Subject: Bionic hand for our rental pool

Hello,

We rent robot arms and end tools to university labs and rehabilitation clinics that test prosthesis control. They keep asking for a five-finger bionic prosthetic hand, so we want to add a right hand to the pool, 120 a year. Each finger and the thumb must move on its own, and the thumb must also swing across the palm under power.

It should pass for a large adult's hand: at most 230 mm from the wrist to the longest fingertip, and a palm no wider than 90 mm without the thumb. With its mounting it may weigh 750 g. It bolts to our arms' flange, ISO 9409-1-50-4-M6. Our cable ends in a four-pole M8 socket and brings 7.4 V, 3 A at most, and an RS485 bus.

In any position a fingertip must press with 10 N and the thumb tip with 12 N. A fingertip must also stand 8 N from the side, and the palm an 80 N pull along the hand. Without a load, the fingers should close within a second. Typical use is a short grip and then minutes of holding, in dry rooms. If the power fails, the hand must not drop what it holds. We also need a stop on the hand itself that works when the software hangs.

Rented units come back knocked about. Our technician must be able to exchange a finger with hand tools and no press.

We can pay 6,500 euros a hand. A small precision-engineering firm would build it, and there is no more than 20,000 euros for moulds and dies in all.

Could you send us a proposal?

Kind regards,
Head of equipment, rental pool

## Design

**What ten newtons at a fingertip cost**

Five digits that move alone and a thumb that swings make six powered axes. The outer finger joints follow the base joint, since two more motors in each finger have no room.

That coupling has a price. With the longest finger straight, the pad lies 93 mm from the base joint. The middle joint turns 1.14 times as fast as the base and the end joint 0.71 times, so 10 N take 10 × (93 + 1.14 × 47 + 0.71 × 20) = 1.6 N m. This is the worst position; closed, the same force takes about 0.4 N m.

**Where the motors go**

A motor in each finger would leave the palm free. But a 10 mm gearmotor with its encoder is 33 mm long, and the little finger's first segment is 39 mm. Six millimetres don't hold a right-angle gear and a joint. The motors go into the palm and the thumb base.

Cords could pull the fingers. On a 5.5 mm lever a cord would carry 290 N, and its stretch would spoil the coupling and need retensioning between rentals. Rigid links win.

A screw suits a short, strong pull, and it can lock itself. In line with its motor it would reach 77 mm below the joint. The finger joints would have to rise about 20 mm to clear the swing drive, which lies across the palm. That uses up the length allowance, and the thumb's drive, leaning at 45°, would run through its own swing axis. So I fold the drive: the screw lies beside the motor, 9.6 mm away, and the unit ends 48 mm below the joint. It is 13.6 mm wide, so four stand side by side at an 18.5 mm pitch in an 80 mm palm.

**One drive, six times**

The price decides this: all six axes share one gearmotor, housing, gear cover, pinion, screw and nut, which makes 720 of each a year. Only the stems and rods differ.

- Thrust: 2.2 mN m × 42 × 0.81 × 26/22 × 0.96 gives 85 N mm at the screw. At 0.635 mm lead and 41 % efficiency, that is about 345 N.
- Fingers: the crank's lever is 5.5 mm when open, so 1.6 N m take 292 N.
- Thumb bend: 12 N take at most 0.93 N m. The lever is never under 4.2 mm, which gives 1.45 N m.
- Thumb swing: with the thumb level, 12 N act about 112 mm from the axis and take 1.35 N m. The drive gives 1.47 N m.

The thread is No. 4-40 UNC. At 20.15 turns a second it moves the nut 12.8 mm/s, and the 9.77 mm stroke takes 0.76 s. An M3 thread with 0.5 mm pitch would take 0.97 s, too close to the limit. The lead angle is 4.8° and the greased thread's friction angle about 6.6°, so a grip holds without current or a brake.

Two angular-contact bearings carry each screw, shimmed to no end play. Play in the pins and thread would still let a finger rattle, so a flat-wire torsion spring opens each digit with 14 N mm. A level middle finger's weight takes about 12. The swing has no spring.

**Knuckle and stem in one piece**

Each knuckle is milled from aluminium 6061 together with the stem that guides its nut. The rod's pull therefore closes inside one finger unit, and the palm frame sees only the outside load. The crank pin meets the ends of an arc slot in the knuckle, which are the digit's stops.

The frame, swing mount and thumb bracket are milled from 7075. The 80 N pull runs along the hand's axis, 18 mm behind the frame's front edge, so it also tilts the frame. The worst of its three M3 screws takes 80 × 18 × 11.5 / (4² + 4² + 11.5²) = 101 N, or 20 MPa in an M3 thread, where class 8.8 bears 580.

**Links, and what the nylon can't take**

Finger shells, middle segments, tips, covers and the button come to 19 nylon shapes. At a guess of 4,000 euros a mould, injection tools would cost 76,000 euros, nearly four times the limit. They are sintered from PA12 powder instead, with the pin holes reamed afterwards. First segments are split lengthwise, so that links and plates can be laid in.

The controller holds each pad to 15 N. The link to the middle segment then pulls with about 180 N. On a 2 mm pin with 3.6 mm of nylon under it, that is 25 MPa, too much to hold for minutes without creep. Two hard stainless plates, 0.91 mm thick, line that slot and take the pull to the joint pin. The tip's link pulls with only 57 N, or 8 MPa, a sixth of PA12's strength, so the tips need no plates. Bronze plates in the first segment's cheeks carry the knuckle pin and the crank pin.

Links and rods are laser-cut from 1.9 mm hard 301 sheet, with reamed eyes. They need no tools, and the two links of each finger cost only six cutting files for three finger lengths.

The rubber parts do need moulds: three pads and the palm skin, four in all. The 1.3 mm skin lies on a printed carrier.

**Board, leads and the stop**

One board under the back shell holds the controller, six motor bridges and the RS485 port. Its circuit isn't in the model yet. The button on the back toggles a flip-flop that cuts the motors' supply whatever the controller does.

Each drive has one six-core lead with a latching plug. The fingers' flat leads have a service loop. The thumb's lead is round, 2.2 mm thick, and hangs in a slack loop between two squeezed silicone sleeves, so the swing doesn't pull at its plug.

**Building it, and changing a finger**

Each finger is built as a unit with its drive, then set into its channel in the frame with two M2 screws. Board, wrist ring, palm cover, thumb and back shell follow. The base plate fits the robot's flange, and the closed hand slides onto a 38 mm spigot, held by three screws and two grub screws.

To change a finger, the technician takes off the back shell, the thumb (its two pins slip out once their grub screws are loose), the palm cover and the board. Then two screws free the unit. No pressed joint is opened.

**Check against the request**

- Length and palm width: met, 207 of 230 mm and 80 of 90 mm.
- Mass: met, 620 of 750 g with adapter and base plate.
- Flange and cable: met, with holes for four M6 screws on a 50 mm circle, a 31.5 mm pilot and a four-pole M8 plug for 4 A.
- Bus: not shown until the board's circuit is drawn.
- 10 N at a fingertip: to be tested. The drive has 345 N for 292 N, but the motor's figures need its supplier's word.
- 12 N at the thumb: to be tested for the same reason; the smallest margin is in the swing, 1.47 against 1.35 N m.
- 8 N from the side: to be tested. It puts 0.74 N m on the longest finger's knuckle, and the nylon fork has to prove itself.
- 80 N pull: met, with about 100 N, or 20 of 580 MPa, on the worst of the frame's screws.
- Closing in a second: to be tested, 0.76 s by calculation. One motor at its rated current and full voltage takes 1.9 A × 7.4 V = 14 W, and the supply has 22 W for all six. Loaded fingers therefore close more slowly.
- Grip without power: to be tested under vibration, since it rests on the thread's friction, and over minutes of holding, since nylon and rubber creep.
- Stop on the hand: not shown. The flip-flop has to be drawn, then tried with the controller hung.
- Finger exchange with hand tools: met, as no step above needs a press.
- Price: not costed; quotes for 120 a year have to be set against 6,500 euros. The shared drive, the shared index and ring parts, and the laser-cut links serve it.
- Tooling: not costed. Printed nylon keeps it to four rubber moulds, whose quotes must stay within 20,000 euros.

Some weak spots stay open. There is no overload clutch, so a knock on a finger goes into the screw's bearings, which matters in rental: their static rating has to be checked against a knock, and a clutch added if they can't bear it. A locked grip can't be opened by hand when the power is gone. I can't accept that one, because someone's fingers may be caught in it, and the stop leaves it locked too: the design can't be released until each of the six drives can be turned back by hand with the covers on. That need is missed, and the model has no means for it yet. A key could turn each screw at its geared end, but the swing drive lies right below the screws of the middle and ring fingers, its mount's stop ear lies below the index finger's, and the thumb bracket's web stands in the way of the thumb's. The key's way past them, the openings in the covers and the torque that frees a screw under full load still have to be worked out. The joints are unsealed, for dry rooms only. There are no touch or joint sensors, so force is only worked out from motor current; how well that keeps the 15 N limit has to be measured. The thumb's lead bends to an estimated three diameters when the thumb is fully opposed; its maker must allow that for a moving lead, or the loop must grow.

design.py (build123d, millimetres) builds the pieces and their assembly, and ends with product, the parts list, where each made piece names the folder of its shop programs. Its other words: bodies: what moves as one, the first standing still; joins: how the copies of a body hold; joints: a tree, each at 0 in the pose drawn; stops: copies that meet at the end of a range; loops: pins that close a linkage; couples: gears, screws, belts and cables; springs: their two ends; cables: drawn only; order: each copy with the way it comes from, and how far; show: about six seconds of the product at work; stands: false if it is held, hung or bolted down; mounted: what a wall, door or bench holds; yearly: how many are made in a year; spec: the ratings, loads, sizes and flows of such a product; drives: what moves each axis; tools: tool points with their payload. Part 1 of 3:

FILE: design.py
"""Five-finger bionic right hand: six brushless lead-screw drives, linked fingers, an opposable thumb."""
import functools
import math
from bisect import bisect
from collections import namedtuple
from itertools import accumulate

from build123d import *


# A hole: its mouth, the way in, diameter, depth, kind (drill, flat, ream, tap) and countersink.
Bore = namedtuple("Bore", "at way d depth kind sink", defaults=("drill", 0))
PITCH = {1.6: 0.35, 2: 0.4, 2.5: 0.45, 3: 0.5, 8: 1}
PX, NX, PY, NY, PZ, NZ = (1, 0, 0), (-1, 0, 0), (0, 1, 0), (0, -1, 0), (0, 0, 1), (0, 0, -1)
UP = (Align.CENTER, Align.CENTER, Align.MIN)
CUT, COMMON = Mode.SUBTRACT, Mode.INTERSECT

# Fits of the hardened dowel pins
PIN, PIN_TIGHT, PIN_RUN, PIN_FREE = 2, 1.98, 2.03, 2.02
CRANK_PIN, CRANK_PIN_L, CRANK_PIN_TIGHT, CRANK_PIN_RUN = 2.5, 14, 2.48, 2.53
AXLE, AXLE_TIGHT, AXLE_RUN = 3, 2.98, 3.03
PIN_IN_NYLON, REAMED_OUT = 1.96, 0.01  # small holes come out of the powder undersize; a jig places them, and a drill and a reamer size them
LEAD_IN = 0.3  # chamfer where a pin, a pilot or a stem goes in
KNURL_D, KNURL_RIBS = 2.05, 12  # pins that sit in nylon bite into it
SHEET, LINK_W, ROD_W, SLOT, NYLON_SLOT = 1.9, 3.8, 4.1, 2.2, 2.4  # links, and the slots that they run in
SHELL_PILOT, SHELL_CLEAR, SHELL_HEAD = 1.3, 1.8, 3.3  # for 1.6 mm thread-forming screws

# Base plate and wrist adapter
BASE_D, BASE_T = 78, 8
# The underside fits a robot's flange ISO 9409-1-50-4-M6, with low-head screws DIN 7984
PILOT_D, BASE_PILOT_H, ARM_PCD, ARM_PHASE, ARM_SCREW, ARM_HEAD, ARM_HEAD_H, ARM_DOWEL = 31.5, 3, 50, 22.5, 6.6, 11, 4.4, 6.01
CABLE_WAY, CABLE_WAY_W, CABLE_WAY_H = ARM_PHASE + 135, 6, 5  # groove under the plate for the supply's cable
FLANGE_D, FLANGE_T, FLANGE_PCD, FLANGE_SCREWS = 55, 3.5, 43, 8
NECK_D, NECK_H, DISC_T = 35, 14, 2.5
PILOT_H, SPIGOT_H, ADAPTER_BORE, SPIGOT_PLAY = 2, 10.8, 27.5, 0.05
WRIST_Z = BASE_PILOT_H + BASE_T + FLANGE_T + NECK_H + DISC_T  # the palm's heights count from here

# Wrist ring
WRIST_D, RING_H, RING_SCREW_H, GRUB_H, GRUB_ANGLE = 47, 12, 5.5, 9.3, 26
RING_SCREW_ANGLES = (0, 80, -80)  # all clear of the back shell, so that the closed hand lifts off its adapter
RING_BORE, RING_BACK_D, REBATE_R, RING_TOP_D, DECK_LOW, DECK_TOP = 38, 44, 1.6, 42, 14, 17
DECK_SCREWS, DECK_DOWEL, INLET_AT = [(-5.5, -14), (4.5, -14), (4.5, -6.5)], (-9.6, -10.8), (3, 3)

# Drive, about the pivot that it turns: z toward the finger, y toward the back
MODULE, WHEEL_TEETH, PINION_TEETH, GEAR_W, BACKLASH = 0.4, 26, 22, 2.5, 0.04
REDUCTION, SCREW_D, LEAD = 42, 2.845, 0.635  # the screw is No. 4-40 UNC
Linkage = namedtuple("Linkage", "crank rod open")  # lengths, and the crank's angle at the open end
FINGER_DRIVE, THUMB_DRIVE, SWING_DRIVE, TRAVEL = Linkage(7, 12, 38), Linkage(7, 14, 62), Linkage(6.5, 13, 45), 90
SCREW_Y = -5.5
MOTOR_Y = SCREW_Y + MODULE * (WHEEL_TEETH + PINION_TEETH) / 2
STEM_W, STEM_FRONT, STEM_BACK, STEM_END, FOOT_BACK, FOOT_TOP, CRADLE_D = 13.6, -10, -1.2, -37, 5.5, -28.5, 10.4
GUIDE_D, GUIDE_TOP, GUIDE_SLOT, GUIDE_SLOT_W = 7, -2.5, (-17.9, -7.3), 2.1
HOUSING_T, MOTOR_SOCKET, GEAR_ROOM, COVER_FLOOR, CASE_BACK, BOSS_D = 3.8, 2, 2.9, 1, 10, 9.8
CASE_PILOT_H, CASE_PILOT_PLAY, TIP_ROOM = 0.6, 0.02, 0.5  # the housing's pilot centres the cover by the wheel's room
BEARING_D, BEARING_BORE, BEARING_W, SHOULDER_D, HUB_D = 8, 3, 3, 5.6, 4.2
SHIM_BORE, SHIM_T = 6, 0.2  # chosen by measurement for each drive, so that its bearings have no end play
BOND = 0.02  # pinions and the bearings' thin outer rings slip in, with retaining compound
HOUSING_END = STEM_END - HOUSING_T
CASE_SPLIT = HOUSING_END + CASE_PILOT_H
COVER_END = HOUSING_END - GEAR_ROOM - COVER_FLOOR
BOSS_END = COVER_END - BEARING_W
GEAR_TOP = HOUSING_END - (GEAR_ROOM - GEAR_W) / 2
CASE_SCREWS = [(5.1, -0.3), (-5.1, -0.3)]
MOUNT_SCREWS = [(5.15, -24), (-5.15, -33)]  # x, z on the stem's front
COVER_SCREW = (-3, -21)  # y, z on the stem's sides
MOTOR_D, REDUCER_L, MOTOR_L, ENCODER_L, MOTOR_PCD, NOSE_D, SHAFT_D, SHAFT_FLAT = 10, 12, 18.5, 2.5, 7.6, 4, 2.5, 1
MOTOR_FACE = STEM_END - MOTOR_SOCKET
MOTOR_TOP = MOTOR_FACE + REDUCER_L + MOTOR_L + ENCODER_L
LEAD_Y, TAB_W, TAB_H = 10.7, 4.2, 1.9  # the encoder's tab, from which the lead goes up or down
FLAT_LEAD_T, ROUND_LEAD_D, CORE_D, LOOP_D = 0.9, 2.2, 0.9, 5.8  # six cores side by side or in a jacket, one AWG 24 core, and the service loop
SCREW_TOP, THREAD_END = -20, -37.6  # the thread runs 2.5 pitches past the nut's lowest place
NUT_D, NUT_TOP, NUT_END, NUT_THREAD, NUT_BORE, NUT_SLOT, NUT_SLOT_END = 6.95, 2.4, -18.4, 7, 3.2, 2.1, -2.6
ARC_SLOT_W, STOP_GAP, PLATE_T, PLATE_TAIL, PLATE_R = 2.9, 0.03, 1.52, 12, (3, 2.1, 1.6)

# Opening spring of flat wire, in a groove of the knuckle's right side
WIRE_W, WIRE_T, COIL_R, COIL_PITCH, COIL_TURNS, PRELOAD = 0.7, 0.3, 3.95, 0.32, 9.15, 105  # turns and degrees of preload at the open end
LEG_ANGLE, LEG_L, HOOK_R, HOOK_L, HOOK_HOLE = 30, 3.5, 0.9, 0.8, 1
COIL_ROOM_R, COIL_ROOM_W, COIL_FLOOR = 4.6, 1.7, 2

# Fingers
Size = namedtuple("Size", "first middle tip")
SIZES = {"": Size(44, 25, 28), "long": Size(46, 27, 28), "short": Size(39, 21, 24.5)}
Finger = namedtuple("Finger", "column height fan size flex")
FINGER_PITCH, FINGER_Y = 18.5, -3
FINGERS = {"index": Finger(1.5, 104, 0, "", 0), "middle": Finger(0.5, 106, -1, "long", 18),
           "ring": Finger(-0.5, 104, -2, "", 28), "little": Finger(-1.5, 100, -3, "short", 43)}
KNUCKLE_W, KNUCKLE_FOOT, KNUCKLE_UNDER, SLOT_FLOOR, FORK_W, TONGUE_W, WINDOW_W = 10.5, -9.5, -5.3, -3, 11, 6.8, 7.3
KNUCKLE_HEAD = [(8.8, KNUCKLE_UNDER, 4), (8.8, 8, 3.4), (STEM_FRONT, 8, 6)]  # y, z, corner radius
KNUCKLE_PORT = (-8.2, 6.4, 2.6)  # grease port under the knuckle's face: z, width, height
ANCHOR, MIDDLE_EYE, CROSS, TIP_EYE = (5, 4.6), (-6.1, 2.7), (2.2, 4), (-6.4, 2)  # link pins: y, z from each pivot
LINK_KNEES, TIP_LINK_KNEES = ((7, 1.3), (-7, -1)), ((4.5, 1.2),)  # along the link, and aside
BUSH_D, BUSH_L, BUSH_SEAT, BUSH_FLANGE_D, BUSH_FLANGE_T = 3.5, 3, 3.46, 4.5, 0.5
EYE_PLATE_T, EYE_PLATE_R, EYE_PLATE_TAIL = 0.91, 1.75, (-4.3, 12.5)
ARCH_PALM, ARCH_BACK, SHELL_SEAT, SEAM = 13, 19, 4.2, 0.02
MIDDLE_SHOULDER, TIP_SHOULDER = 8.3, 6.5
RIB_PITCH, RIB_W, RIB_DEPTH, GLUE = 1.8, 0.7, 0.35, 0.05

# Thumb
SWING_AT, SWING_H, SWING_TURN, SWING = (22, -16.5), 42, 28, 8  # axis, height and heading of its drive, angle as it stands
THUMB_OUT, THUMB_H, THUMB_LEAN = 50, 67.5, 45
THUMB_L, THUMB_TIP_L, THUMB_RANGE, THUMB_BEND, THUMB_END_SHUT = 41, 28.5, (-43, 47), 31, 32
THUMB_CRANK = THUMB_DRIVE.open + THUMB_RANGE[0]  # the crank's angle in the first segment
THUMB_ANCHOR, THUMB_EYE, THUMB_KNEES, THUMB_SHOULDER = (4.5, 6.5), (-8.5, -2), ((12, 2), (-12, 1.6)), 5.5
THUMB_HEAD = [(8.5, KNUCKLE_UNDER, 2), (8.5, 3, 3), (10, 7.5, 3), (5, 11.3, 3), (STEM_FRONT, 9, 9)]
THUMB_WAIST = [(-11, 15), (-7.7, 10.5, 3), (-11, 2), (-3, -5.8, 5), (4.5, -4.2, 4), (6.4, 1, 4), (6.4, 10.5, 3), (11, 16)]
THUMB_SLIT, THUMB_SLIT_W, THUMB_PORT, THUMB_PORT_D, THUMB_RECESS_D, THUMB_RECESS_X = ((4, 30), (4, 33.5)), 2.6, (-5.4, 15.6), 2.4, 4.6, 7.1  # in the back half
THUMB_SHELL_SCREWS, THUMB_SEAT, BASE_SEAT = [(-6.7, 20), (6.9, 20)], 4.8, 6.6
WING_X, WING = 8.5, (STEM_FRONT, -14.4, 8.5, -8.2)  # takes the cover's two bright screws
WING_SCREWS, BASE_SCREWS, BASE_HALF, BASE_WALL = [(-5.4, -11.5), (5.7, -11)], [(-12.8, -12.7), (-4.2, -50.2), (2.8, -49.3)], 10.5, 1.2
BASE_TOP = [(-20, -7.6), (-9, -7), (3, -5.2), (14, -0.3)]
SLEEVE_Y, SLEEVE_Z, SLEEVE_D, SLEEVE_SEAT = 11.3, (-29, -23), 3.2, 2.8  # the covers squeeze a sleeve on the lead, as its strain relief
CLIP_AT, CLIP_X, CLIP_H, CLIP_LIP, CLIP_SLIT = (13.3, -13.5, 26.8), (9, 15.8), (21, 29.4), 1, 1.9  # jaws on the palm carrier squeeze a second one, behind a lip
SLEEVE_L = SLEEVE_Z[1] - SLEEVE_Z[0]
HUB_R, WEB, ARMS, LUG, TOP_LUG, LUG_R, CRANK_LUG_R = 5.5, (6.3, 8.8), (25, 45.5), (30, 36.8), (45.6, SWING_H + STEM_W / 2), 5, 3
FORK_R, LINK_FLOOR, SWING_PIN_L, STOP_EAR = 1.25, 4.5, 24, (7.8, 9.3)  # the ear reaches so far along and beside the open bracket
STRAP_W, STRAP_T, STRAP_FROM, STRAP_END, NECK = 15.4, 4.4, 14.5, -20, (-15.3, -12.6)
SWING_NOSE, SWING_SCREWS, SWING_BUSH_D, SWING_BUSH_SEAT = -7.9, (-23, -33), 4.5, 4.48
SWING_DOWELS, SWING_DOWEL_L = [(-3.2, -18.7), (-7.3, -28)], 16  # y, z in the mount's sole

# Palm: height, half width, front, back, widest line, fullness of the front (x, y) and of the back (x, y)
PALM = [(-12, 23.5, -23.5, 23.5, 0, 2, 2, 2, 2), (6, 23.5, -23.5, 23.5, 0, 2, 2, 2, 2), (13, 23.5, -23.5, 23.5, 0, 2, 2, 2, 2),
        (18, 24.2, -23.4, 23, 0, 2.1, 2.1, 2.1, 2), (24, 26.6, -23.2, 21.9, -0.5, 2.6, 2.4, 2.3, 2.1), (32, 30.5, -23, 20.2, -1, 3.5, 2.8, 2.8, 2.2),
        (40, 33.7, -22.7, 18.6, -2, 4.8, 3.2, 3.2, 2.3), (50, 36.7, -22.3, 17.3, -3, 6.5, 3.6, 3.7, 2.5), (58, 38.3, -22, 16.8, -3, 8, 3.8, 4, 2.6),
        (70, 39.5, -22, 16.6, -3, 9, 4, 4.3, 2.6), (84, 40, -22, 16.6, -3, 9.5, 4, 4.5, 2.6), (98, 40, -22, 16.2, -3, 9.5, 4, 4.5, 2.6), (110, 40, -22, 14, -3, 9.5, 4, 4.5, 2.6)]
RUBBER_T, CARRIER_T, SHELL_T, WRIST_PART = 1.3, 1, 1.4, 1.5
PALM_WALL = RUBBER_T + GLUE + CARRIER_T
THUMB_SEAM = [(WRIST_PART, 20), (2.5, 25), (7.5, 30), (10, 39), (9, 49), (4.5, 57), (-1, 64), (-2.4, 74)]  # y, height
LITTLE_SEAM = [(WRIST_PART, 14), (2.5, 26), (4.5, 44), (5, 62)]
PALM_TOP, EAR, EAR_H = [(-45, 89.6), (-28, 90.9), (-10, 94.2), (8, 95.2), (45, 94.5)], (-14, -7), 102
SHELL_TOP = [(-42, 101.4), (0, 107), (42, 101.4)]
WINDOW, WINDOW_BACK = (10.5, 24, 62.5, 6, 10), -6  # left edge, bottom, top, corner radii
RIM_W, RIM_DEPTH, RIM_END = 3, 0.65, 35  # the skin's bevel round the window
GROOVES, GROOVE_TOP, GROOVE_PITCH, GROOVE_W, GROOVE_FLOOR, GROOVE_DEPTH, GROOVE_RISE = 10, 89.6, 6.9, 2.4, 1, 0.5, 1.8
PALM_SCREW, BUTTON_H, BUTTON_D, BUTTON_HOLE, BUTTON_TOP, BUTTON_TRAVEL = (0.3, 86), 51.5, 11, 12, 15.4, 0.3
SIDE_GRIP = 3.7  # carrier and shell's tab under a side screw

# Palm frame, in layers from the palm side
SPINE_Y, PLATE_Y, RIB_Y, PEDESTAL_Y, SPINE_X, SPINE_TOP = -18, -15.6, -8, -2, (-17.5, 1.7), 75
SPINE = [(-9, DECK_TOP, 0), (8, DECK_TOP, 0), (8, LUG[0], 0), (-3, LUG[0], 2), (-3, 49.3, 2), (SPINE_X[1], 49.3, 0), (SPINE_X[1], SPINE_TOP - 8, 4), (SPINE_X[1] - 6, SPINE_TOP, 4), (SPINE_X[0], SPINE_TOP, 4), (SPINE_X[0], 29.5, 4), (-9, 21.5, 4)]
PEDESTAL = (-13, 8)
POST_STEPS = [(-25, -10.3), (-13.6, -12.6), (-9.6, PLATE_Y)]  # from x, down to y: steps that follow the swing drive's face
CHANNEL_W, FRAME_TOP = 13.7, -10.5
BOARD_Y, BOARD_T = 8, 1
STANDOFFS = [(-17.1, 69, RIB_Y), (18.8, 71, RIB_Y), (-15.5, 52.5, RIB_Y), (-1, 27, PEDESTAL_Y)]
BOARD = [(-22, 26.5), (-5, 26.5), (-5, 24), (3, 24), (3, 28), (6, 31), (18, 31), (18, 49), (27.5, 54), (32.3, 70), (32.3, 83.2),
         (-32.3, 83.2), (-32.3, 70), (-27.5, 54), (-25, 49.6), (-7, 49.6), (-3.8, 46.4), (-3.8, 37.7), (-7, 34.5), (-22, 34.5)]
# Sockets: x, height, and the way that the mouth faces, in degrees from upward
SOCKETS = {"index": (24.4, 79.2, 0), "middle": (9, 79.2, 0), "ring": (-9, 79.2, 0), "little": (-24.4, 79.2, 0), "thumb": (14, 46.5, 90), "swing": (-14, 30.5, 180)}
SUPPLY_SOCKET, SOCKET_PITCH, SOCKET_MOUTH, PLUG_OUT, SOCKET_H = (11, 35, 180), 1.5, 3.4, 2, 2


# ---------------------------------------------------------------- modelling helpers
def outline(points):
    """A sketch through (u, v) or (u, v, corner radius)."""
    with BuildSketch() as sketch:
        with BuildLine():
            Polyline(*[p[:2] for p in points], close=True)
        make_face()
        for u, v, radius in (p for p in points if p[2:] and p[2]):
            fillet(sketch.vertices().sort_by_distance((u, v, 0))[0], radius)
    return sketch.sketch


def smooth_outline(curve, corners):
    """A sketch bounded by a spline through curve, and closed by straight lines through corners."""
    with BuildSketch() as sketch:
        with BuildLine():
            Spline(*curve)
            Polyline(curve[-1], *corners, curve[0])
        make_face()
    return sketch.sketch


def across(sketch, x0, x1, mode=Mode.ADD):
    """Extrudes a (y, z) sketch from x0 to x1."""
    extrude(Plane.YZ.offset(x0) * sketch, x1 - x0, dir=PX, mode=mode)


def deep(sketch, y0, y1, mode=Mode.ADD):
    """Extrudes an (x, z) sketch from y0 to y1."""
    extrude(Plane.XZ.offset(-y0) * sketch, y1 - y0, dir=PY, mode=mode)


def tall(sketch, z0, z1, mode=Mode.ADD):
    """Extrudes an (x, y) sketch from z0 to z1."""
    extrude(Plane.XY.offset(z0) * sketch, z1 - z0, dir=PZ, mode=mode)


def block(x, y, z, mode=Mode.ADD, at=Location()):
    with Locations(at * Pos(sum(x) / 2, sum(y) / 2, sum(z) / 2)):
        Box(abs(x[1] - x[0]), abs(y[1] - y[0]), abs(z[1] - z[0]), mode=mode)


def rod(at, way, d, length, mode=Mode.ADD):
    with Locations(Plane(at, z_dir=way)):
        Cylinder(d / 2, length, align=UP, mode=mode)


def turned(profile, mode=Mode.ADD):
    """Revolves (radius, z) points about z."""
    revolve(Plane.XZ * outline(profile), Axis.Z, mode=mode)


def pilot(bore):
    """Diameter and depth to which a hole is drilled."""
    return (bore.d - PITCH[bore.d], bore.depth + 2 * PITCH[bore.d]) if bore.kind == "tap" else (bore.d, bore.depth)


def holes(bores):
    for bore in bores:
        d, depth = pilot(bore)
        mouth = [(bore.sink / 2, 0), (bore.d / 2, (bore.sink - bore.d) / 2)] if bore.sink else [(bore.d / 2, 0)]
        core = [(d / 2, bore.depth), (d / 2, depth)] if bore.kind == "tap" else []
        point = 0 if bore.kind == "flat" else d / 2 / math.tan(math.radians(70))
        at = Plane(bore.at, z_dir=bore.way)
        revolve(at * (Plane.XZ * outline([(0, 0), *mouth, (bore.d / 2, bore.depth), *core, (0, depth + point)])), Axis(bore.at, bore.way), mode=CUT)


def slot_sketch(a, b, width):
    with BuildSketch() as sketch:
        SlotCenterPoint(((a[0] + b[0]) / 2, (a[1] + b[1]) / 2), b, width)
    return sketch.sketch


def disc(at, d):
    with BuildSketch() as sketch:
        with Locations(at):
            Circle(d / 2)
    return sketch.sketch


def turn(point, angle):
    c, s = math.cos(math.radians(angle)), math.sin(math.radians(angle))
    return point[0] * c - point[1] * s, point[0] * s + point[1] * c


def section(z, half, front, back, mid, *fullness, bevelled=(False, False)):
    """A rounded outline at height z, widest at y = mid; its front or its back may have flat faces and bevelled corners instead."""
    edges = []
    for (reach, nx, ny), flat in zip(((front - mid, *fullness[:2]), (back - mid, *fullness[2:])), bevelled):
        if flat:
            keep = 2 ** (1 - 1 / nx) - 1
            corners = [Vector(half * u, mid + reach * v, z) for u, v in ((1, 0), (1, keep), (keep, 1), (-keep, 1), (-1, keep), (-1, 0))]
            edges += [Edge.make_line(a, b) for a, b in zip(corners, corners[1:])]
            continue
        turns = [k * math.pi / 600 for k in range(601)]
        fine = [Vector(half * math.copysign(abs(math.cos(t)) ** (2 / nx), math.cos(t)) * (k != 300), mid + reach * abs(math.sin(t)) ** (2 / ny) * (0 < k < 600), z) for k, t in enumerate(turns)]
        run = [0, *accumulate((b - a).length for a, b in zip(fine, fine[1:]))]
        spots = [(bisect(run, s := run[-1] * k / 16) - 1, s) for k in range(1, 16)]
        points = [fine[0], *(fine[i] + (fine[i + 1] - fine[i]) * ((s - run[i]) / (run[i + 1] - run[i])) for i, s in spots), fine[-1]]
        ways = [Vector(0, way * reach, 0).normalized() * (run[-1] / 16) for way in (1, -1)]
        edges.append(Edge.make_spline(points, ways, parameters=list(range(17)), scale=False))
    return Wire(edges)


def evenly(rows, count):
    """Rows at even steps, on curves that pass through the given ones without overshoot."""
    steps = [math.hypot(b[0] - a[0], max(abs(v - u) for u, v in zip(a[1:4], b[1:4]))) for a, b in zip(rows, rows[1:])]
    rates = [[(v - u) / h for u, v in zip(a, b)] for a, b, h in zip(rows, rows[1:], steps)]
    slopes = [rates[0], *([2 * p * q / (p + q) if p * q > 0 else 0 for p, q in zip(a, b)] for a, b in zip(rates, rates[1:])), rates[-1]]
    for i in range(count):
        s, k = i * sum(steps) / (count - 1), 0
        while k < len(steps) - 1 and s > steps[k]:
            s, k = s - steps[k], k + 1
        t, h = s / steps[k], steps[k]
        yield [(1 + 2 * t) * (1 - t) ** 2 * a + t * (1 - t) ** 2 * h * p + t * t * (3 - 2 * t) * b + t * t * (t - 1) * h * q for a, b, p, q in zip(rows[k], rows[k + 1], slopes[k], slopes[k + 1])]


def lofted(rows, wall=0, count=14, **shape):
    """A smooth solid along z through rows (z, half width, front, back, fullness); with wall, the room inside it."""
    rows = list(evenly([r if len(r) > 5 else (*r[:4], (r[2] + r[3]) / 2, *[r[4]] * 4) for r in rows], count))
    if wall:
        near = [(rows[max(k - 1, 0)], rows[min(k + 1, count - 1)]) for k in range(count)]
        rows = [(r[0], *(r[i] + way * wall * math.hypot(1, (b[i] - a[i]) / (b[0] - a[0])) for i, way in ((1, -1), (2, 1), (3, -1))), *r[4:]) for r, (a, b) in zip(rows, near)]
    return Solid.make_loft([section(*r, **shape) for r in rows])


def dome(row, end, apex):
    """Rows that round a section off to a point at z = end, y = apex."""
    z, half, front, back, n = row
    return [(z + (end - z) * math.sqrt(1 - f * f), half * f, apex + (front - apex) * f, apex + (back - apex) * f, 2 + (n - 2) * f) for f in (1, 0.95, 0.85, 0.7, 0.5, 0.3, 0.12)]


def gear_sketch(teeth):
    """Involute teeth, 20 degrees, the first on +x."""
    pitch = MODULE * teeth / 2
    base, tip, root = pitch * math.cos(math.radians(20)), pitch + MODULE, pitch - 1.25 * MODULE
    roll = lambda r: math.tan(a := math.acos(min(base / r, 1))) - a
    half = lambda r: math.degrees((math.pi * MODULE / 2 - BACKLASH) / 2 / pitch + roll(pitch) - roll(r))
    radii = (base, pitch, tip)
    with BuildSketch() as sketch:
        with BuildLine():
            for k in range(teeth):
                at = 360 * k / teeth
                for way in (-1, 1):
                    ThreePointArc(*[turn((r, 0), at + way * half(r)) for r in radii])
                    Line(turn((root, 0), at + way * half(base)), turn((base, 0), at + way * half(base)))
                RadiusArc(turn((tip, 0), at - half(tip)), turn((tip, 0), at + half(tip)), -tip)
                RadiusArc(turn((root, 0), at + half(base)), turn((root, 0), at + 360 / teeth - half(base)), -root)
        make_face()
    return sketch.sketch


# ---------------------------------------------------------------- linkages
def heading(a, b):
    """The turn about x that lays +z along the line from a to b, both (y, z)."""
    return math.degrees(math.atan2(a[0] - b[0], b[1] - a[1]))


def span(anchor, length, eye, bend=0, follow=0):
    """Length of a link from an anchor at one joint to an eye at the next."""
    a, e = turn(anchor, -bend), turn(eye, follow)
    return math.dist(a, (e[0], e[1] + length))


def follower(anchor, length, eye, link, bend):
    """How far a crossed four-bar turns the next joint when this one is bent."""
    y, z = turn(anchor, -bend)
    d, r = math.hypot(y, z - length), math.hypot(*eye)
    angle = math.atan2(z - length, y) - math.acos((d * d + r * r - link * link) / (2 * d * r)) - math.atan2(eye[1], eye[0])
    return (math.degrees(angle) + 180) % 360 - 180


def crank_pin(linkage, bend=0):
    """Where it stands so many degrees from the open end."""
    return turn((-linkage.crank, 0), bend - linkage.open)


def nut_pin(linkage, bend=0):
    y, z = crank_pin(linkage, bend)
    return SCREW_Y, z - math.sqrt(linkage.rod ** 2 - (y - SCREW_Y) ** 2)


def finger_frame(finger):
    return Pos(finger.column * FINGER_PITCH, FINGER_Y, finger.height) * Rot(0, finger.fan, 0)


def base_point(y, z):
    """A point of the thumb's drive as radius from the swing axis and height."""
    dz, dr = turn((z, y), THUMB_LEAN)
    return THUMB_OUT + dr, THUMB_H + dz


THUMB_LINK = span(THUMB_ANCHOR, THUMB_L, THUMB_EYE, THUMB_RANGE[1], THUMB_END_SHUT)
SWING_FRAME = Plane((*SWING_AT, SWING_H), x_dir=NZ, z_dir=(*turn((1, 0), -SWING_TURN), 0)).location
THUMB_FRAME = Plane((THUMB_OUT, 0, THUMB_H), x_dir=NY, z_dir=(math.sin(math.radians(THUMB_LEAN)), 0, math.cos(math.radians(THUMB_LEAN)))).location
SWING_CRANK = turn((SWING_DRIVE.crank, 0), -SWING_DRIVE.open - SWING_TURN)


def spot(frame, *point):
    return tuple((frame * Pos(*point)).position)


def way_of(frame, way):
    return tuple((frame * Pos(*way)).position - frame.position)


# ---------------------------------------------------------------- wrist
FLANGE_SPOTS = [turn((FLANGE_PCD / 2, 0), 360 * k / FLANGE_SCREWS) for k in range(FLANGE_SCREWS)]
ARM_SPOTS = [turn((ARM_PCD / 2, 0), ARM_PHASE + 90 * k) for k in range(4)]
BASE_BORES = [*(Bore((*p, BASE_T), NZ, 2.5, 5.5, "tap") for p in FLANGE_SPOTS), *(Bore((*p, BASE_T), NZ, ARM_SCREW, BASE_T) for p in ARM_SPOTS),
              *(Bore((*p, BASE_T), NZ, ARM_HEAD, ARM_HEAD_H, "flat") for p in ARM_SPOTS)]
ARM_DOWEL_BORE = Bore((*turn(ARM_SPOTS[0], 45), 0), PZ, ARM_DOWEL, 5.6, "ream", ARM_DOWEL + 2 * LEAD_IN)
FLANGE_LOW = -FLANGE_T - NECK_H - DISC_T
ADAPTER_BORES = [Bore((*p, 0), NZ, 3, -FLANGE_LOW) for p in FLANGE_SPOTS]


def radial(angle, d, height):
    """Mouth and way of a hole toward the wrist's axis; angle 0 is the palm side."""
    return (*turn((0, -d / 2), angle), height), (*turn((0, 1), angle), 0)


RING_SCREWS = [Bore(*radial(a, WRIST_D, RING_SCREW_H), 2.7, 5, sink=6) for a in RING_SCREW_ANGLES]
RING_GRUBS = [Bore(*radial(a, WRIST_D, GRUB_H), 3, 5, "tap") for a in (-GRUB_ANGLE, GRUB_ANGLE)]
RING_BORES = [*RING_SCREWS, *RING_GRUBS, Bore(*radial(180, RING_BACK_D, RING_SCREW_H), 2, 3.5, "tap")]
SPIGOT_BORES = [Bore(*radial(a, RING_BORE, RING_SCREW_H), 2.5, 5.5, "tap") for a in RING_SCREW_ANGLES]
DECK_BORES = [*(Bore((*p, DECK_TOP), NZ, 3.2, DECK_TOP - DECK_LOW) for p in DECK_SCREWS), Bore((*DECK_DOWEL, DECK_TOP), NZ, PIN_RUN, DECK_TOP - DECK_LOW, "ream"),
              Bore((*INLET_AT, DECK_TOP), NZ, 8, DECK_TOP - DECK_LOW, "tap")]  # M8 x 1 connector, IEC 61076-2-104
SPIGOT_R, PILOT_R = (RING_BORE - SPIGOT_PLAY) / 2, (PILOT_D - SPIGOT_PLAY) / 2
BASE_PROFILE = [(ADAPTER_BORE / 2, -BASE_PILOT_H), (PILOT_R - 0.5, -BASE_PILOT_H), (PILOT_R, 0.5 - BASE_PILOT_H), (PILOT_R, 0), (BASE_D / 2 - 0.5, 0), (BASE_D / 2, 0.5),
                (BASE_D / 2, BASE_T - 0.5), (BASE_D / 2 - 0.5, BASE_T), (PILOT_D / 2 + 0.5, BASE_T), (PILOT_D / 2, BASE_T - 0.5),
                (PILOT_D / 2, BASE_T - PILOT_H - 0.5), (ADAPTER_BORE / 2, BASE_T - PILOT_H - 0.5)]
ADAPTER_PROFILE = [(ADAPTER_BORE / 2, FLANGE_LOW - PILOT_H), (PILOT_R - 0.4, FLANGE_LOW - PILOT_H), (PILOT_R, FLANGE_LOW - PILOT_H + 0.4), (PILOT_R, FLANGE_LOW),
                   (FLANGE_D / 2, FLANGE_LOW), (FLANGE_D / 2, FLANGE_LOW + FLANGE_T), (NECK_D / 2, FLANGE_LOW + FLANGE_T), (NECK_D / 2, -DISC_T), (WRIST_D / 2, -DISC_T),
                   (WRIST_D / 2, 0), (SPIGOT_R, 0), (SPIGOT_R, SPIGOT_H - 0.6), (SPIGOT_R - 0.6, SPIGOT_H), (ADAPTER_BORE / 2, SPIGOT_H)]
RING_PROFILE = [(RING_BORE / 2 + 0.6, 0), (WRIST_D / 2, 0), (WRIST_D / 2, RING_H), (RING_TOP_D / 2, RING_H), (RING_TOP_D / 2, DECK_TOP - 0.8),
                (RING_TOP_D / 2 - 0.8, DECK_TOP), (0, DECK_TOP), (0, DECK_LOW), (RING_BORE / 2, DECK_LOW), (RING_BORE / 2, 0.6)]


def make_base_plate():
    with BuildPart() as part:
        turned(BASE_PROFILE)
        block((0, BASE_D), (-CABLE_WAY_W / 2, CABLE_WAY_W / 2), (-BASE_PILOT_H, CABLE_WAY_H), CUT, Rot(0, 0, CABLE_WAY))
        holes([*BASE_BORES, ARM_DOWEL_BORE])
    return part.part


def make_wrist_adapter():
    with BuildPart() as part:
        turned(ADAPTER_PROFILE)
        holes(ADAPTER_BORES)  # the upper disc's holes let the key through
        holes(SPIGOT_BORES)
    return part.part


def rebate_sketch():
    """The back shell lies in it"""
    with BuildSketch() as sketch:
        with Locations((0, WRIST_PART + WRIST_D / 2)):
            Rectangle(2 * WRIST_D, WRIST_D)
        Circle(RING_BACK_D / 2, mode=CUT)
        fillet(sketch.vertices().filter_by(lambda v: abs(v.X) < WRIST_D / 2), REBATE_R)
    return sketch.sketch


def make_wrist_ring():
    with BuildPart() as part:
        turned(RING_PROFILE)
        tall(rebate_sketch(), 0, RING_H, CUT)
        holes(RING_BORES + DECK_BORES)
    return part.part


# ---------------------------------------------------------------- the drive that all six axes share
def case_sketch():
    return slot_sketch((0, SCREW_Y), (0, CASE_BACK - STEM_W / 2), STEM_W)


MOTOR_SCREWS = [(way * MOTOR_PCD / 2, MOTOR_Y) for way in (1, -1)]
HOUSING_SEAT = Bore((0, SCREW_Y, HOUSING_END), PZ, BEARING_D + BOND, BEARING_W, "flat", BEARING_D + 0.4)  # for a 719/3 angular-contact bearing, ISO 15
COVER_SEAT = HOUSING_SEAT._replace(at=(0, SCREW_Y, HOUSING_END - GEAR_ROOM), way=NZ, depth=BEARING_W + SHIM_T)
WHEEL_ROOM, PINION_ROOM = (MODULE * (teeth + 2) + TIP_ROOM for teeth in (WHEEL_TEETH, PINION_TEETH))
MOTOR_SEAT = Bore((0, MOTOR_Y, STEM_END), NZ, MOTOR_D + 0.1, MOTOR_SOCKET, "flat", MOTOR_D + 0.1 + 2 * LEAD_IN)  # it guides the motor's nose into its pilot
HOUSING_BORES = [Bore((0, MOTOR_Y, CASE_SPLIT), PZ, NOSE_D + 0.03, STEM_END - CASE_SPLIT, "ream"), Bore((0, SCREW_Y, HOUSING_END), PZ, SHOULDER_D, HOUSING_T + 1),
                 *(Bore((*p, CASE_SPLIT), PZ, 1.5, STEM_END - CASE_SPLIT, sink=2.7) for p in MOTOR_SCREWS), *(Bore((*p, CASE_SPLIT), PZ, 1.7, STEM_END - CASE_SPLIT) for p in CASE_SCREWS)]
COVER_BORES = [Bore((0, SCREW_Y, CASE_SPLIT), NZ, SHOULDER_D, CASE_SPLIT - BOSS_END), *(Bore((*p, CASE_SPLIT), NZ, 1.7, CASE_SPLIT - COVER_END) for p in CASE_SCREWS)]
STEM_PILOT_D, PILOT_EDGE = GUIDE_D - 0.04, 0.2


def make_drive_housing():
    with BuildPart() as part:
        tall(case_sketch(), CASE_SPLIT, STEM_END)
        rod((0, SCREW_Y, STEM_END), PZ, STEM_PILOT_D, 1)  # spigot in the guide bore
        rod((0, SCREW_Y, CASE_SPLIT), NZ, WHEEL_ROOM - CASE_PILOT_PLAY, CASE_PILOT_H)
        chamfer([part.edges().sort_by(Axis.Z)[k] for k in (0, -1)], PILOT_EDGE)
        holes([MOTOR_SEAT, HOUSING_SEAT, *HOUSING_BORES])
    return part.part


def make_gear_cover():
    with BuildPart() as part:
        tall(case_sketch(), COVER_END, CASE_SPLIT)
        rod((0, SCREW_Y, BOSS_END), PZ, BOSS_D, BEARING_W)
        for y, d in ((SCREW_Y, WHEEL_ROOM), (MOTOR_Y, PINION_ROOM)):
            rod((0, y, CASE_SPLIT), NZ, d, CASE_PILOT_H + GEAR_ROOM, CUT)
        holes([COVER_SEAT, *COVER_BORES])
    return part.part


JOURNAL_LOW, JOURNAL_TOP = HOUSING_END - GEAR_ROOM, HOUSING_END
LEAD_SCREW_PROFILE = [(0, JOURNAL_LOW - BEARING_W), (BEARING_BORE / 2 - 0.3, JOURNAL_LOW - BEARING_W), (BEARING_BORE / 2, JOURNAL_LOW - BEARING_W + 0.3), (BEARING_BORE / 2, JOURNAL_LOW),
                      (HUB_D / 2, JOURNAL_LOW), (HUB_D / 2, JOURNAL_TOP), (BEARING_BORE / 2, JOURNAL_TOP), (BEARING_BORE / 2, THREAD_END - 0.6), (SCREW_D / 2, THREAD_END - 0.3),
                      (SCREW_D / 2, SCREW_TOP - 0.4), (SCREW_D / 2 - 0.4, SCREW_TOP), (0, SCREW_TOP)]


def make_lead_screw():
    """The screw, with its wheel cut on it."""
    with BuildPart() as part:
        turned(LEAD_SCREW_PROFILE)
        tall(gear_sketch(WHEEL_TEETH), GEAR_TOP - GEAR_W, GEAR_TOP)
    return part.part


def shaft_sketch(d):
    """The reducer's shaft with its flat."""
    with BuildSketch() as sketch:
        Circle(d / 2)
        split(bisect_by=Plane.YZ.offset(SHAFT_FLAT + (d - SHAFT_D) / 2), keep=Keep.BOTTOM)
    return sketch.sketch


PINION_SINK = SHAFT_D + 2 * LEAD_IN


def make_pinion():
    with BuildPart() as part:
        tall(gear_sketch(PINION_TEETH), GEAR_TOP - GEAR_W, GEAR_TOP)
        tall(shaft_sketch(SHAFT_D + BOND), GEAR_TOP - GEAR_W, GEAR_TOP, CUT)
        turned([(0, GEAR_TOP), (PINION_SINK / 2, GEAR_TOP), (0, GEAR_TOP - PINION_SINK / 2)], CUT)
    return part.part


NUT_PIN_BORE = Bore((-NUT_D / 2, 0, 0), PX, PIN_TIGHT, NUT_D, "ream", PIN + 2 * LEAD_IN)
NUT_SINK = 3.3


def make_nut():
    with BuildPart() as part:
        rod((0, 0, NUT_END), PZ, NUT_D, NUT_TOP - NUT_END)
        chamfer(part.edges().filter_by(GeomType.CIRCLE), 0.3)
        holes([Bore((0, 0, NUT_END), PZ, SCREW_D, NUT_THREAD, "flat", NUT_SINK), Bore((0, 0, NUT_TOP), NZ, NUT_BORE, NUT_TOP - NUT_END - NUT_THREAD), NUT_PIN_BORE])
        block((-NUT_SLOT / 2, NUT_SLOT / 2), (-NUT_D, NUT_D), (NUT_SLOT_END, NUT_TOP), CUT)
    return part.part


def link_sketch(length, knees=(), width=LINK_W):
    """A strap of even width from (0, 0) to (0, length), bent aside at its knees."""
    if not knees:
        return slot_sketch((0, 0), (0, length), width)
    with BuildSketch() as sketch:
        with BuildLine():
            FilletPolyline((0, 0), *[(aside, along % length) for along, aside in knees], (0, length), radius=12)
            offset(amount=width / 2)
        make_face()
    return sketch.sketch


def link_bores(length, first=PIN_RUN, second=PIN_RUN):
    """A running eye keeps its whole width, and the pin's own chamfer leads it in."""
    return [Bore((SHEET / 2, 0, z), NX, d, SHEET, "ream", round(d + 2 * LEAD_IN, 1) * (d != PIN_RUN)) for z, d in ((0, first), (length, second))]


def strap(sketch, bores):
    with BuildPart() as part:
        across(sketch, -SHEET / 2, SHEET / 2)
        holes(bores)
    return part.part


ROD_BORES, THUMB_ROD_BORES = (link_bores(linkage.rod, second=CRANK_PIN_TIGHT) for linkage in (FINGER_DRIVE, THUMB_DRIVE))
SWING_LINK_BORES = link_bores(SWING_DRIVE.rod)


def make_connecting_rod():
    return strap(link_sketch(FINGER_DRIVE.rod, width=ROD_W), ROD_BORES)


def make_thumb_rod():
    return strap(link_sketch(THUMB_DRIVE.rod, width=ROD_W), THUMB_ROD_BORES)


def make_swing_link():
    return strap(link_sketch(SWING_DRIVE.rod), SWING_LINK_BORES)


def belt(corners, grow):
    """The outline round circles (centre, radius), which go clockwise."""
    with BuildSketch() as sketch:
        with BuildLine():
            for k, (centre, r) in enumerate(corners):
                following, normals = corners[(k + 1) % len(corners)], []
                for (a, ra), (b, rb) in ((corners[k - 1], corners[k]), (corners[k], following)):
                    normals.append(math.degrees(math.atan2(b[1] - a[1], b[0] - a[0]) + math.acos((ra - rb) / math.dist(a, b))))
                on = lambda c, radius, angle: tuple(u + v for u, v in zip(c, turn((radius + grow, 0), angle)))
                ThreePointArc(on(centre, r, normals[0]), on(centre, r, normals[0] - (normals[0] - normals[1]) % 360 / 2), on(centre, r, normals[1]))
                Line(on(centre, r, normals[1]), on(*following, normals[1]))
        make_face()
    return sketch.sketch


def plate_sketch(grow=0):
    return belt(list(zip(((0, 0), crank_pin(FINGER_DRIVE), (-1, PLATE_TAIL)), PLATE_R)), grow)


HOOK_SPOT = turn((COIL_R, HOOK_R - WIRE_T / 2 + math.sqrt(HOOK_HOLE ** 2 - WIRE_W ** 2) / 2), LEG_ANGLE + 360 * COIL_TURNS)
PLATE_BORES = [Bore((PLATE_T / 2, 0, 0), NX, AXLE_RUN, PLATE_T, "ream"), Bore((PLATE_T / 2, *crank_pin(FINGER_DRIVE)), NX, CRANK_PIN_RUN, PLATE_T, "ream"),
               Bore((-PLATE_T / 2, *HOOK_SPOT), PX, HOOK_HOLE, PLATE_T, sink=HOOK_HOLE + 2 * LEAD_IN)]


def make_crank_plate():
    """Bearing and crank of a first segment, let into each cheek"""
    with BuildPart() as part:
        across(plate_sketch(), -PLATE_T / 2, PLATE_T / 2)
        holes(PLATE_BORES)
    return part.part


def coil_turns(digit):
    return COIL_TURNS + DRIVES[digit].bend / 360


def opening_spring(digit):
    """14 N mm at the open end and 26 when shut hold the digit against the same flank of every pin and of the thread"""
    top, end = coil_turns(digit) * COIL_PITCH, Rot(0, 0, 360 * coil_turns(digit))
    with BuildPart() as part:
        tall(disc((0, 0), 2 * COIL_R + WIRE_W) - disc((0, 0), 2 * COIL_R - WIRE_W), -WIRE_T / 2, top + WIRE_T / 2)
        block((COIL_R - WIRE_W / 2, COIL_R + WIRE_W / 2), (-LEG_L, 0), (-WIRE_T / 2, WIRE_T / 2))
        inner, outer = HOOK_R - WIRE_T / 2, HOOK_R + WIRE_T / 2
        hook = outline([(-0.3, top - WIRE_T / 2), (outer, top - WIRE_T / 2, outer), (outer, top + HOOK_R + HOOK_L), (inner, top + HOOK_R + HOOK_L), (inner, top + WIRE_T / 2, inner), (-0.3, top + WIRE_T / 2)])
        extrude(end * (Plane.YZ.offset(COIL_R) * hook), WIRE_W / 2 - 0.01, both=True)
    return part.part


def make_index_spring():
    return opening_spring("index")


def make_middle_spring():
    return opening_spring("middle")


def make_ring_spring():
    return opening_spring("ring")


def make_little_spring():
    return opening_spring("little")


def make_thumb_spring():
    return opening_spring("thumb")


def bush(d, bore, length):
    with BuildPart() as part:
        rod((0, 0, 0), PZ, d, length)
        chamfer(part.edges().filter_by(GeomType.CIRCLE).sort_by(Axis.Z)[-1], 0.2)
        rod((0, 0, 0), PZ, bore, length, CUT)
    return part.part


def make_joint_bush():
    """Its flange lies between the shell and the middle segment's tongue, so it can't creep either way."""
    with BuildPart() as part:
        add(bush(BUSH_D, PIN_RUN, BUSH_L))
        tall(disc((0, 0), BUSH_FLANGE_D) - disc((0, 0), PIN_RUN), 0, BUSH_FLANGE_T)
    return part.part


def make_swing_bush():
    return bush(SWING_BUSH_D, AXLE_RUN, LUG[1] - LUG[0])


def make_short_swing_bush():
    return bush(SWING_BUSH_D, AXLE_RUN, TOP_LUG[1] - TOP_LUG[0])


# ---------------------------------------------------------------- knuckles, each with the stem that guides its nut
GUIDE_BORE = Bore((0, SCREW_Y, STEM_END), PZ, GUIDE_D, GUIDE_TOP - STEM_END, "ream", GUIDE_D + 0.5)
STEM_BORES = [Bore((*p, STEM_END), PZ, 1.6, 5.2, "tap") for p in CASE_SCREWS]
KNOCK_OUT = Bore((STEM_W / 2, SCREW_Y, -16.5), NX, 1.6, STEM_W / 2 - GUIDE_D / 2 + 0.3)  # lets a punch reach the nut's pin
MOUNT_BORES = [Bore((x, STEM_FRONT, z), PY, 2, 5.4, "tap") for x, z in MOUNT_SCREWS]
SIDE_BORES = [Bore((way * STEM_W / 2, *COVER_SCREW), (-way, 0, 0), 1.6, 4.6, "tap") for way in (1, -1)]


def pivot_bores(anchor):
    return [Bore((KNUCKLE_W / 2, *p), NX, d, KNUCKLE_W, "ream", d + 0.4) for p, d in (((0, 0), AXLE_TIGHT), (anchor, PIN_TIGHT))]


def stem_sketch(head):
    return outline([(STEM_FRONT, STEM_END), (FOOT_BACK, STEM_END), (FOOT_BACK, FOOT_TOP), (STEM_BACK, FOOT_TOP, 2.45), *head])


def crank_slot(linkage):
    """Its ends are the digit's stops: the crank pin meets them on both sides of the rod."""
    short = math.degrees(((ARC_SLOT_W - CRANK_PIN) / 2 - STOP_GAP) / linkage.crank)
    with BuildSketch() as sketch:
        SlotArc(Edge.make_three_point_arc(*[crank_pin(linkage, bend) for bend in (short, TRAVEL / 2, TRAVEL - short)]), ARC_SLOT_W)
    return sketch.sketch


def leg_angle(linkage):
    return LEG_ANGLE + FINGER_DRIVE.open - linkage.open


def coil_room(linkage):
    """The spring's groove, and the channel in which its leg bears"""
    aside = COIL_R + WIRE_W / 2 - COIL_ROOM_W / 2
    with BuildSketch() as sketch:
        Circle(COIL_ROOM_R)
        add(slot_sketch(*(turn((aside, -along), leg_angle(linkage)) for along in (LEG_L / 2, LEG_L)), COIL_ROOM_W))
        Circle(COIL_ROOM_R - COIL_ROOM_W, mode=CUT)
    return sketch.sketch


def stem_features():
    rod((0, MOTOR_Y, STEM_END), PZ, CRADLE_D, FOOT_TOP - STEM_END + 3, CUT)
    holes([GUIDE_BORE, *STEM_BORES])
    across(slot_sketch(*((SCREW_Y, z) for z in GUIDE_SLOT), GUIDE_SLOT_W), -STEM_W / 2, 0, CUT)


def knuckle_features(head, anchor, linkage):
    across(stem_sketch([(STEM_BACK, KNUCKLE_UNDER, 2.45), *head]), -STEM_W / 2, STEM_W / 2)
    for way in (1, -1):
        block((way * KNUCKLE_W / 2, way * STEM_W), (-15, 15), (KNUCKLE_FOOT, 15), CUT)
    block((-SLOT / 2, SLOT / 2), (-15, 15), (SLOT_FLOOR, 15), CUT)
    across(crank_slot(linkage), -STEM_W / 2, STEM_W / 2, CUT)
    across(coil_room(linkage), COIL_FLOOR, STEM_W / 2, CUT)
    holes([*pivot_bores(anchor), *MOUNT_BORES, KNOCK_OUT])


def port_sketch():
    z, width, height = KNUCKLE_PORT
    return slot_sketch(((height - width) / 2, z), ((width - height) / 2, z), height)

def make_knuckle():
    with BuildPart() as part:
        knuckle_features(KNUCKLE_HEAD, ANCHOR, FINGER_DRIVE)
        stem_features()
        deep(port_sketch(), STEM_FRONT, SCREW_Y, CUT)
        holes(SIDE_BORES)
    return part.part


WING_BORES = [Bore((WING_X, *p), NX, 2, 5.2, "tap") for p in WING_SCREWS]


def wing_sketch():
    y0, z0, y1, z1 = WING
    return outline([(y0, z0), (y1, z0, 2), (y1, z1, 2), (y0, z1)])


def make_thumb_knuckle():
    with BuildPart() as part:
        knuckle_features(THUMB_HEAD, THUMB_ANCHOR, THUMB_DRIVE)
        across(wing_sketch(), KNUCKLE_W / 2, WING_X)
        stem_features()
        holes(WING_BORES)
    return part.part


SOLE_X, LUG_X, TOP_LUG_X = SWING_H - LUG[0], SWING_H - LUG[1], SWING_H - TOP_LUG[0]
SWING_SEAT = Bore((SOLE_X, 0, 0), NX, SWING_BUSH_SEAT, SOLE_X + STEM_W / 2, "ream", SWING_BUSH_SEAT + 0.4)  # both bushes' seats, in line
TOP_SEAT = SWING_SEAT._replace(at=(-STEM_W / 2, 0, 0), way=PX)
SOLE_BORES = [*(Bore((SOLE_X, SCREW_Y, z), NX, 2, 5.6, "tap") for z in SWING_SCREWS), *(Bore((SOLE_X, *p), NX, PIN_FREE, 4.2, "ream", PIN + 2 * LEAD_IN) for p in SWING_DOWELS),
              KNOCK_OUT._replace(at=(SOLE_X, *KNOCK_OUT.at[1:]), depth=KNOCK_OUT.depth + SOLE_X - STEM_W / 2)]
NOSE = [(STEM_BACK, SWING_NOSE), (-7.6, SWING_NOSE), (STEM_FRONT, SWING_NOSE - 5)]


def lug_sketch(back):
    with BuildSketch() as sketch:
        add(stem_sketch([*back, (-LUG_R, 0), (-LUG_R, SWING_NOSE + 2, 3), *NOSE[1:]]))
        Circle(LUG_R)
    return sketch.sketch


def top_lug_sketch():
    """It clears the encoder, and its ear is the open stop for the bracket's side"""
    face, (reach, back), under = HUB_R + STOP_GAP, STOP_EAR, MOTOR_TOP + 0.4
    ear = [(reach, back, 1.5), (reach, face, 0), (LUG_R, face, FORK_R), (LUG_R, 0, 0)]
    return lug_sketch([(STEM_BACK, under, 2.45), (MOTOR_Y + 3, under, 3), *((*turn((along, aside), SWING_TURN)[::-1], r) for along, aside, r in ear)])


def make_swing_mount():
    with BuildPart() as part:
        across(top_lug_sketch(), -STEM_W / 2, TOP_LUG_X)
        across(stem_sketch(NOSE), TOP_LUG_X, LUG_X)
        across(lug_sketch([(STEM_BACK, SWING_NOSE - 5, 3), (LUG_R * 0.8, -LUG_R * 0.6)]), LUG_X, SOLE_X)
        stem_features()
        holes([SWING_SEAT, TOP_SEAT, *SOLE_BORES])
    return part.part


BRACKET_PINS = [Bore((0, 0, ARMS[0]), PZ, AXLE + 0.02, ARMS[1] - ARMS[0], "ream"), Bore((*SWING_CRANK, ARMS[1]), NZ, PIN + 0.02, ARMS[1] - LUG[1] - 0.1, "ream")]
# Both pins slip in and are held by grub screws, so that the thumb comes off with a key
CRANK_WAY = Vector(*SWING_CRANK).normalized()
BRACKET_GRUBS = [Bore((0, -HUB_R, (ARMS[0] + LUG[0]) / 2), PY, 2, HUB_R - AXLE / 2 + 0.4, "tap"), Bore(tuple(CRANK_WAY * (SWING_DRIVE.crank + CRANK_LUG_R) + Vector(0, 0, LUG[1] + 2.1)), tuple(-CRANK_WAY), 2, CRANK_LUG_R + PIN, "tap")]
STRAP_BORES = [Bore(spot(THUMB_FRAME, x, STEM_FRONT - STRAP_T, z), way_of(THUMB_FRAME, PY), 2.2, STRAP_T, sink=4.6) for x, z in MOUNT_SCREWS]


def on_strap(y, radius):
    """Where the line at y along the thumb's drive passes that radius."""
    r, h = base_point(y, 0)
    return radius, h + (radius - r) / math.tan(math.radians(THUMB_LEAN))


def bracket_sketch():
    top, knee = STEM_FRONT - STRAP_T, STEM_END + 0.3
    return outline([(-HUB_R, ARMS[0]), (WEB[1], ARMS[0], 1.5), (*on_strap(NECK[1], WEB[1]), 2), (*base_point(NECK[1], knee), 1.25), base_point(STEM_FRONT, knee), base_point(STEM_FRONT, STRAP_END),
                    (*base_point(top, STRAP_END), 1.5), (*base_point(top, knee + 1), 2), (*base_point(NECK[0], knee - 0.3), 2), (TOP_LUG[1] - on_strap(NECK[0], 0)[1], TOP_LUG[1], 2),
                    (WEB[0], TOP_LUG[1]), (WEB[0], ARMS[1], FORK_R), (-HUB_R, ARMS[1])])


def hub_sketch(lug):
    with BuildSketch() as sketch:
        Circle(HUB_R)
        with Locations((WEB[1] / 2, 0)):
            Rectangle(WEB[1], 2 * HUB_R)
        if lug:
            add(slot_sketch((0, 0), SWING_CRANK, 2 * CRANK_LUG_R))
            fillet(sketch.vertices().filter_by(lambda v: -HUB_R - 0.1 < v.Y < -4 and v.X < WEB[1] - 1), 2)
    return sketch.sketch


def make_thumb_bracket():
    with BuildPart() as part:
        tall(hub_sketch(False), ARMS[0], LUG[1] + 0.1)
        tall(hub_sketch(True), LUG[1] + 0.1, ARMS[1])
        block((WEB[0] - FORK_R, THUMB_OUT), (-HUB_R, HUB_R), (ARMS[0], THUMB_H))
        block((STRAP_FROM, THUMB_OUT), (-STRAP_W / 2, STRAP_W / 2), (ARMS[0], THUMB_H))
        deep(bracket_sketch(), -15, 15, COMMON)
        deep(outline([(-10, LUG[0] - 0.1), (WEB[0], LUG[0] - 0.1, FORK_R), (WEB[0], LUG[1] + 0.1, FORK_R), (-10, LUG[1] + 0.1)]), -15, 15, CUT)
        block((-10, LINK_FLOOR), (-15, 15), (SWING_H - SLOT / 2, SWING_H + SLOT / 2), CUT)
        holes(BRACKET_PINS + BRACKET_GRUBS + STRAP_BORES)
    return part.part


# ---------------------------------------------------------------- fingers
@functools.cache
def first_body(length):
    return lofted([(-6, 8.3, -8.7, 7, 8), (8, 8.25, -8.7, 7, 8), (19, 7.6, -8, 6.9, 4), (length - 13, 7.15, -8.2, 6.1, 3.3), (length + 8, 7.25, -8.6, 5.3, 3.3)], count=10)


def shell_screws(length):
    return [(-6, 15), (-6, 20.3), (3.8, round(length * 2 / 3, 1))]


def first_bores(length):
    """Seen from the +x side."""
    return [Bore((9, 0, length), NX, BUSH_SEAT, 18, "ream"), Bore((9, CROSS[0], length + CROSS[1]), NX, PIN_FREE, 18, "ream")]


def arch(top):
    return outline([(-FORK_W / 2, -10), (FORK_W / 2, -10), (FORK_W / 2, top, 3.8), (-FORK_W / 2, top, 3.8)])


def window(bottom, top, radius):
    return outline([(-WINDOW_W / 2, bottom, radius), (WINDOW_W / 2, bottom, radius), (WINDOW_W / 2, top), (-WINDOW_W / 2, top)])


def shell_features(side, screws, seat, plate_turn=0):
    """Halves a first segment, and gives the half its crank plate's recess and screw holes; side -1 takes the heads."""
    block((-side * 20, side * SEAM), (-30, 30), (-20, 80), CUT)
    recess = sorted((0, side * (FORK_W / 2 + PLATE_T + GLUE)))
    across(Rot(0, 0, plate_turn) * plate_sketch(0.1), *recess, CUT)
    rod((0, 0, 0), (side, 0, 0), AXLE + 0.3, 10, CUT)
    rod((0, *crank_pin(FINGER_DRIVE, plate_turn)), (side, 0, 0), CRANK_PIN + 0.5, CRANK_PIN_L / 2 + 0.3, CUT)  # room for the crank pin's end
    for y, z in screws:
        if side < 0:
            rod((0, y, z), NX, SHELL_CLEAR, 10, CUT)
            rod((-seat, y, z), NX, SHELL_HEAD, 10, CUT)
        else:
            rod((0, y, z), PX, SHELL_PILOT, 8.5 - seat, CUT)


def first_shell(size, side):
    length = SIZES[size].first
    screws = shell_screws(length)
    boss = screws[2][1]
    with BuildPart() as part:
        add(first_body(length))
        across(outline([(-10, 2.2), (-2.4, -7.4, 4.4), (4.4, -4.4, 3), (8, 4), (8, length + 6.7), (-7.2, length + 6.7, 6.9), (-7.6, length - 4), (-10, length - 15)]), -10, 10, COMMON)
        deep(arch(ARCH_PALM), -10, 10, CUT)
        deep(arch(ARCH_BACK), -1, 10, CUT)
        deep(window(length - 13, length + 10, 3.5), -10, 1, CUT)
        deep(window(length - 8, length + 10, 2.6), -1, 10, CUT)
        across(outline([(-3.6, 12), (-3.6, 23), (-5.8, 26), (-5.8, length - 11), (1.6, length - 11), (1.6, boss - 2.5), (4, boss - 5), (4, 12)]), -3.4, 3.4, CUT)  # hollow
        across(outline([(-2.4, 12), (-7, length - 11), (-7, length - 6), (1.5, length - 6), (2.4, boss - 0.6), (5.3, ARCH_BACK + 1), (5.3, 12)]), -1.25, 1.25, CUT)  # the link's way
        holes(first_bores(length))
        rod((0, 0, length), (side, 0, 0), BUSH_FLANGE_D + 0.4, WINDOW_W / 2 + BUSH_FLANGE_T, CUT)  # for the bush's flange
        shell_features(side, screws, SHELL_SEAT)
    return part.part


def make_left_shell():
    return first_shell("", -1)


def make_right_shell():
    return first_shell("", 1)


def make_long_left_shell():
    return first_shell("long", -1)


def make_long_right_shell():
    return first_shell("long", 1)


def make_short_left_shell():
    return first_shell("short", -1)


def make_short_right_shell():
    return first_shell("short", 1)


def eye_plate_sketch(grow=0):
    return belt([(p, EYE_PLATE_R) for p in ((0, 0), MIDDLE_EYE, EYE_PLATE_TAIL)], grow)


EYE_PLATE_BORES = [Bore((EYE_PLATE_T / 2, *p), NX, PIN_FREE, EYE_PLATE_T, "ream") for p in ((0, 0), MIDDLE_EYE)]


def make_eye_plate():
    """Two of them line a middle segment's slot, and carry the link's pull to the joint pin"""
    with BuildPart() as part:
        across(eye_plate_sketch(), -EYE_PLATE_T / 2, EYE_PLATE_T / 2)
        holes(EYE_PLATE_BORES)
    return part.part


def tight_bore(half, at):
    """For a knurled pin, which comes from +x."""
    return Bore((half, *at), NX, PIN_IN_NYLON, 2 * half, "ream", PIN + 2 * LEAD_IN)


def middle_bores(length):
    return [tight_bore(TONGUE_W / 2, (0, 0)), tight_bore(TONGUE_W / 2, MIDDLE_EYE), tight_bore(6.9, (0, length))]
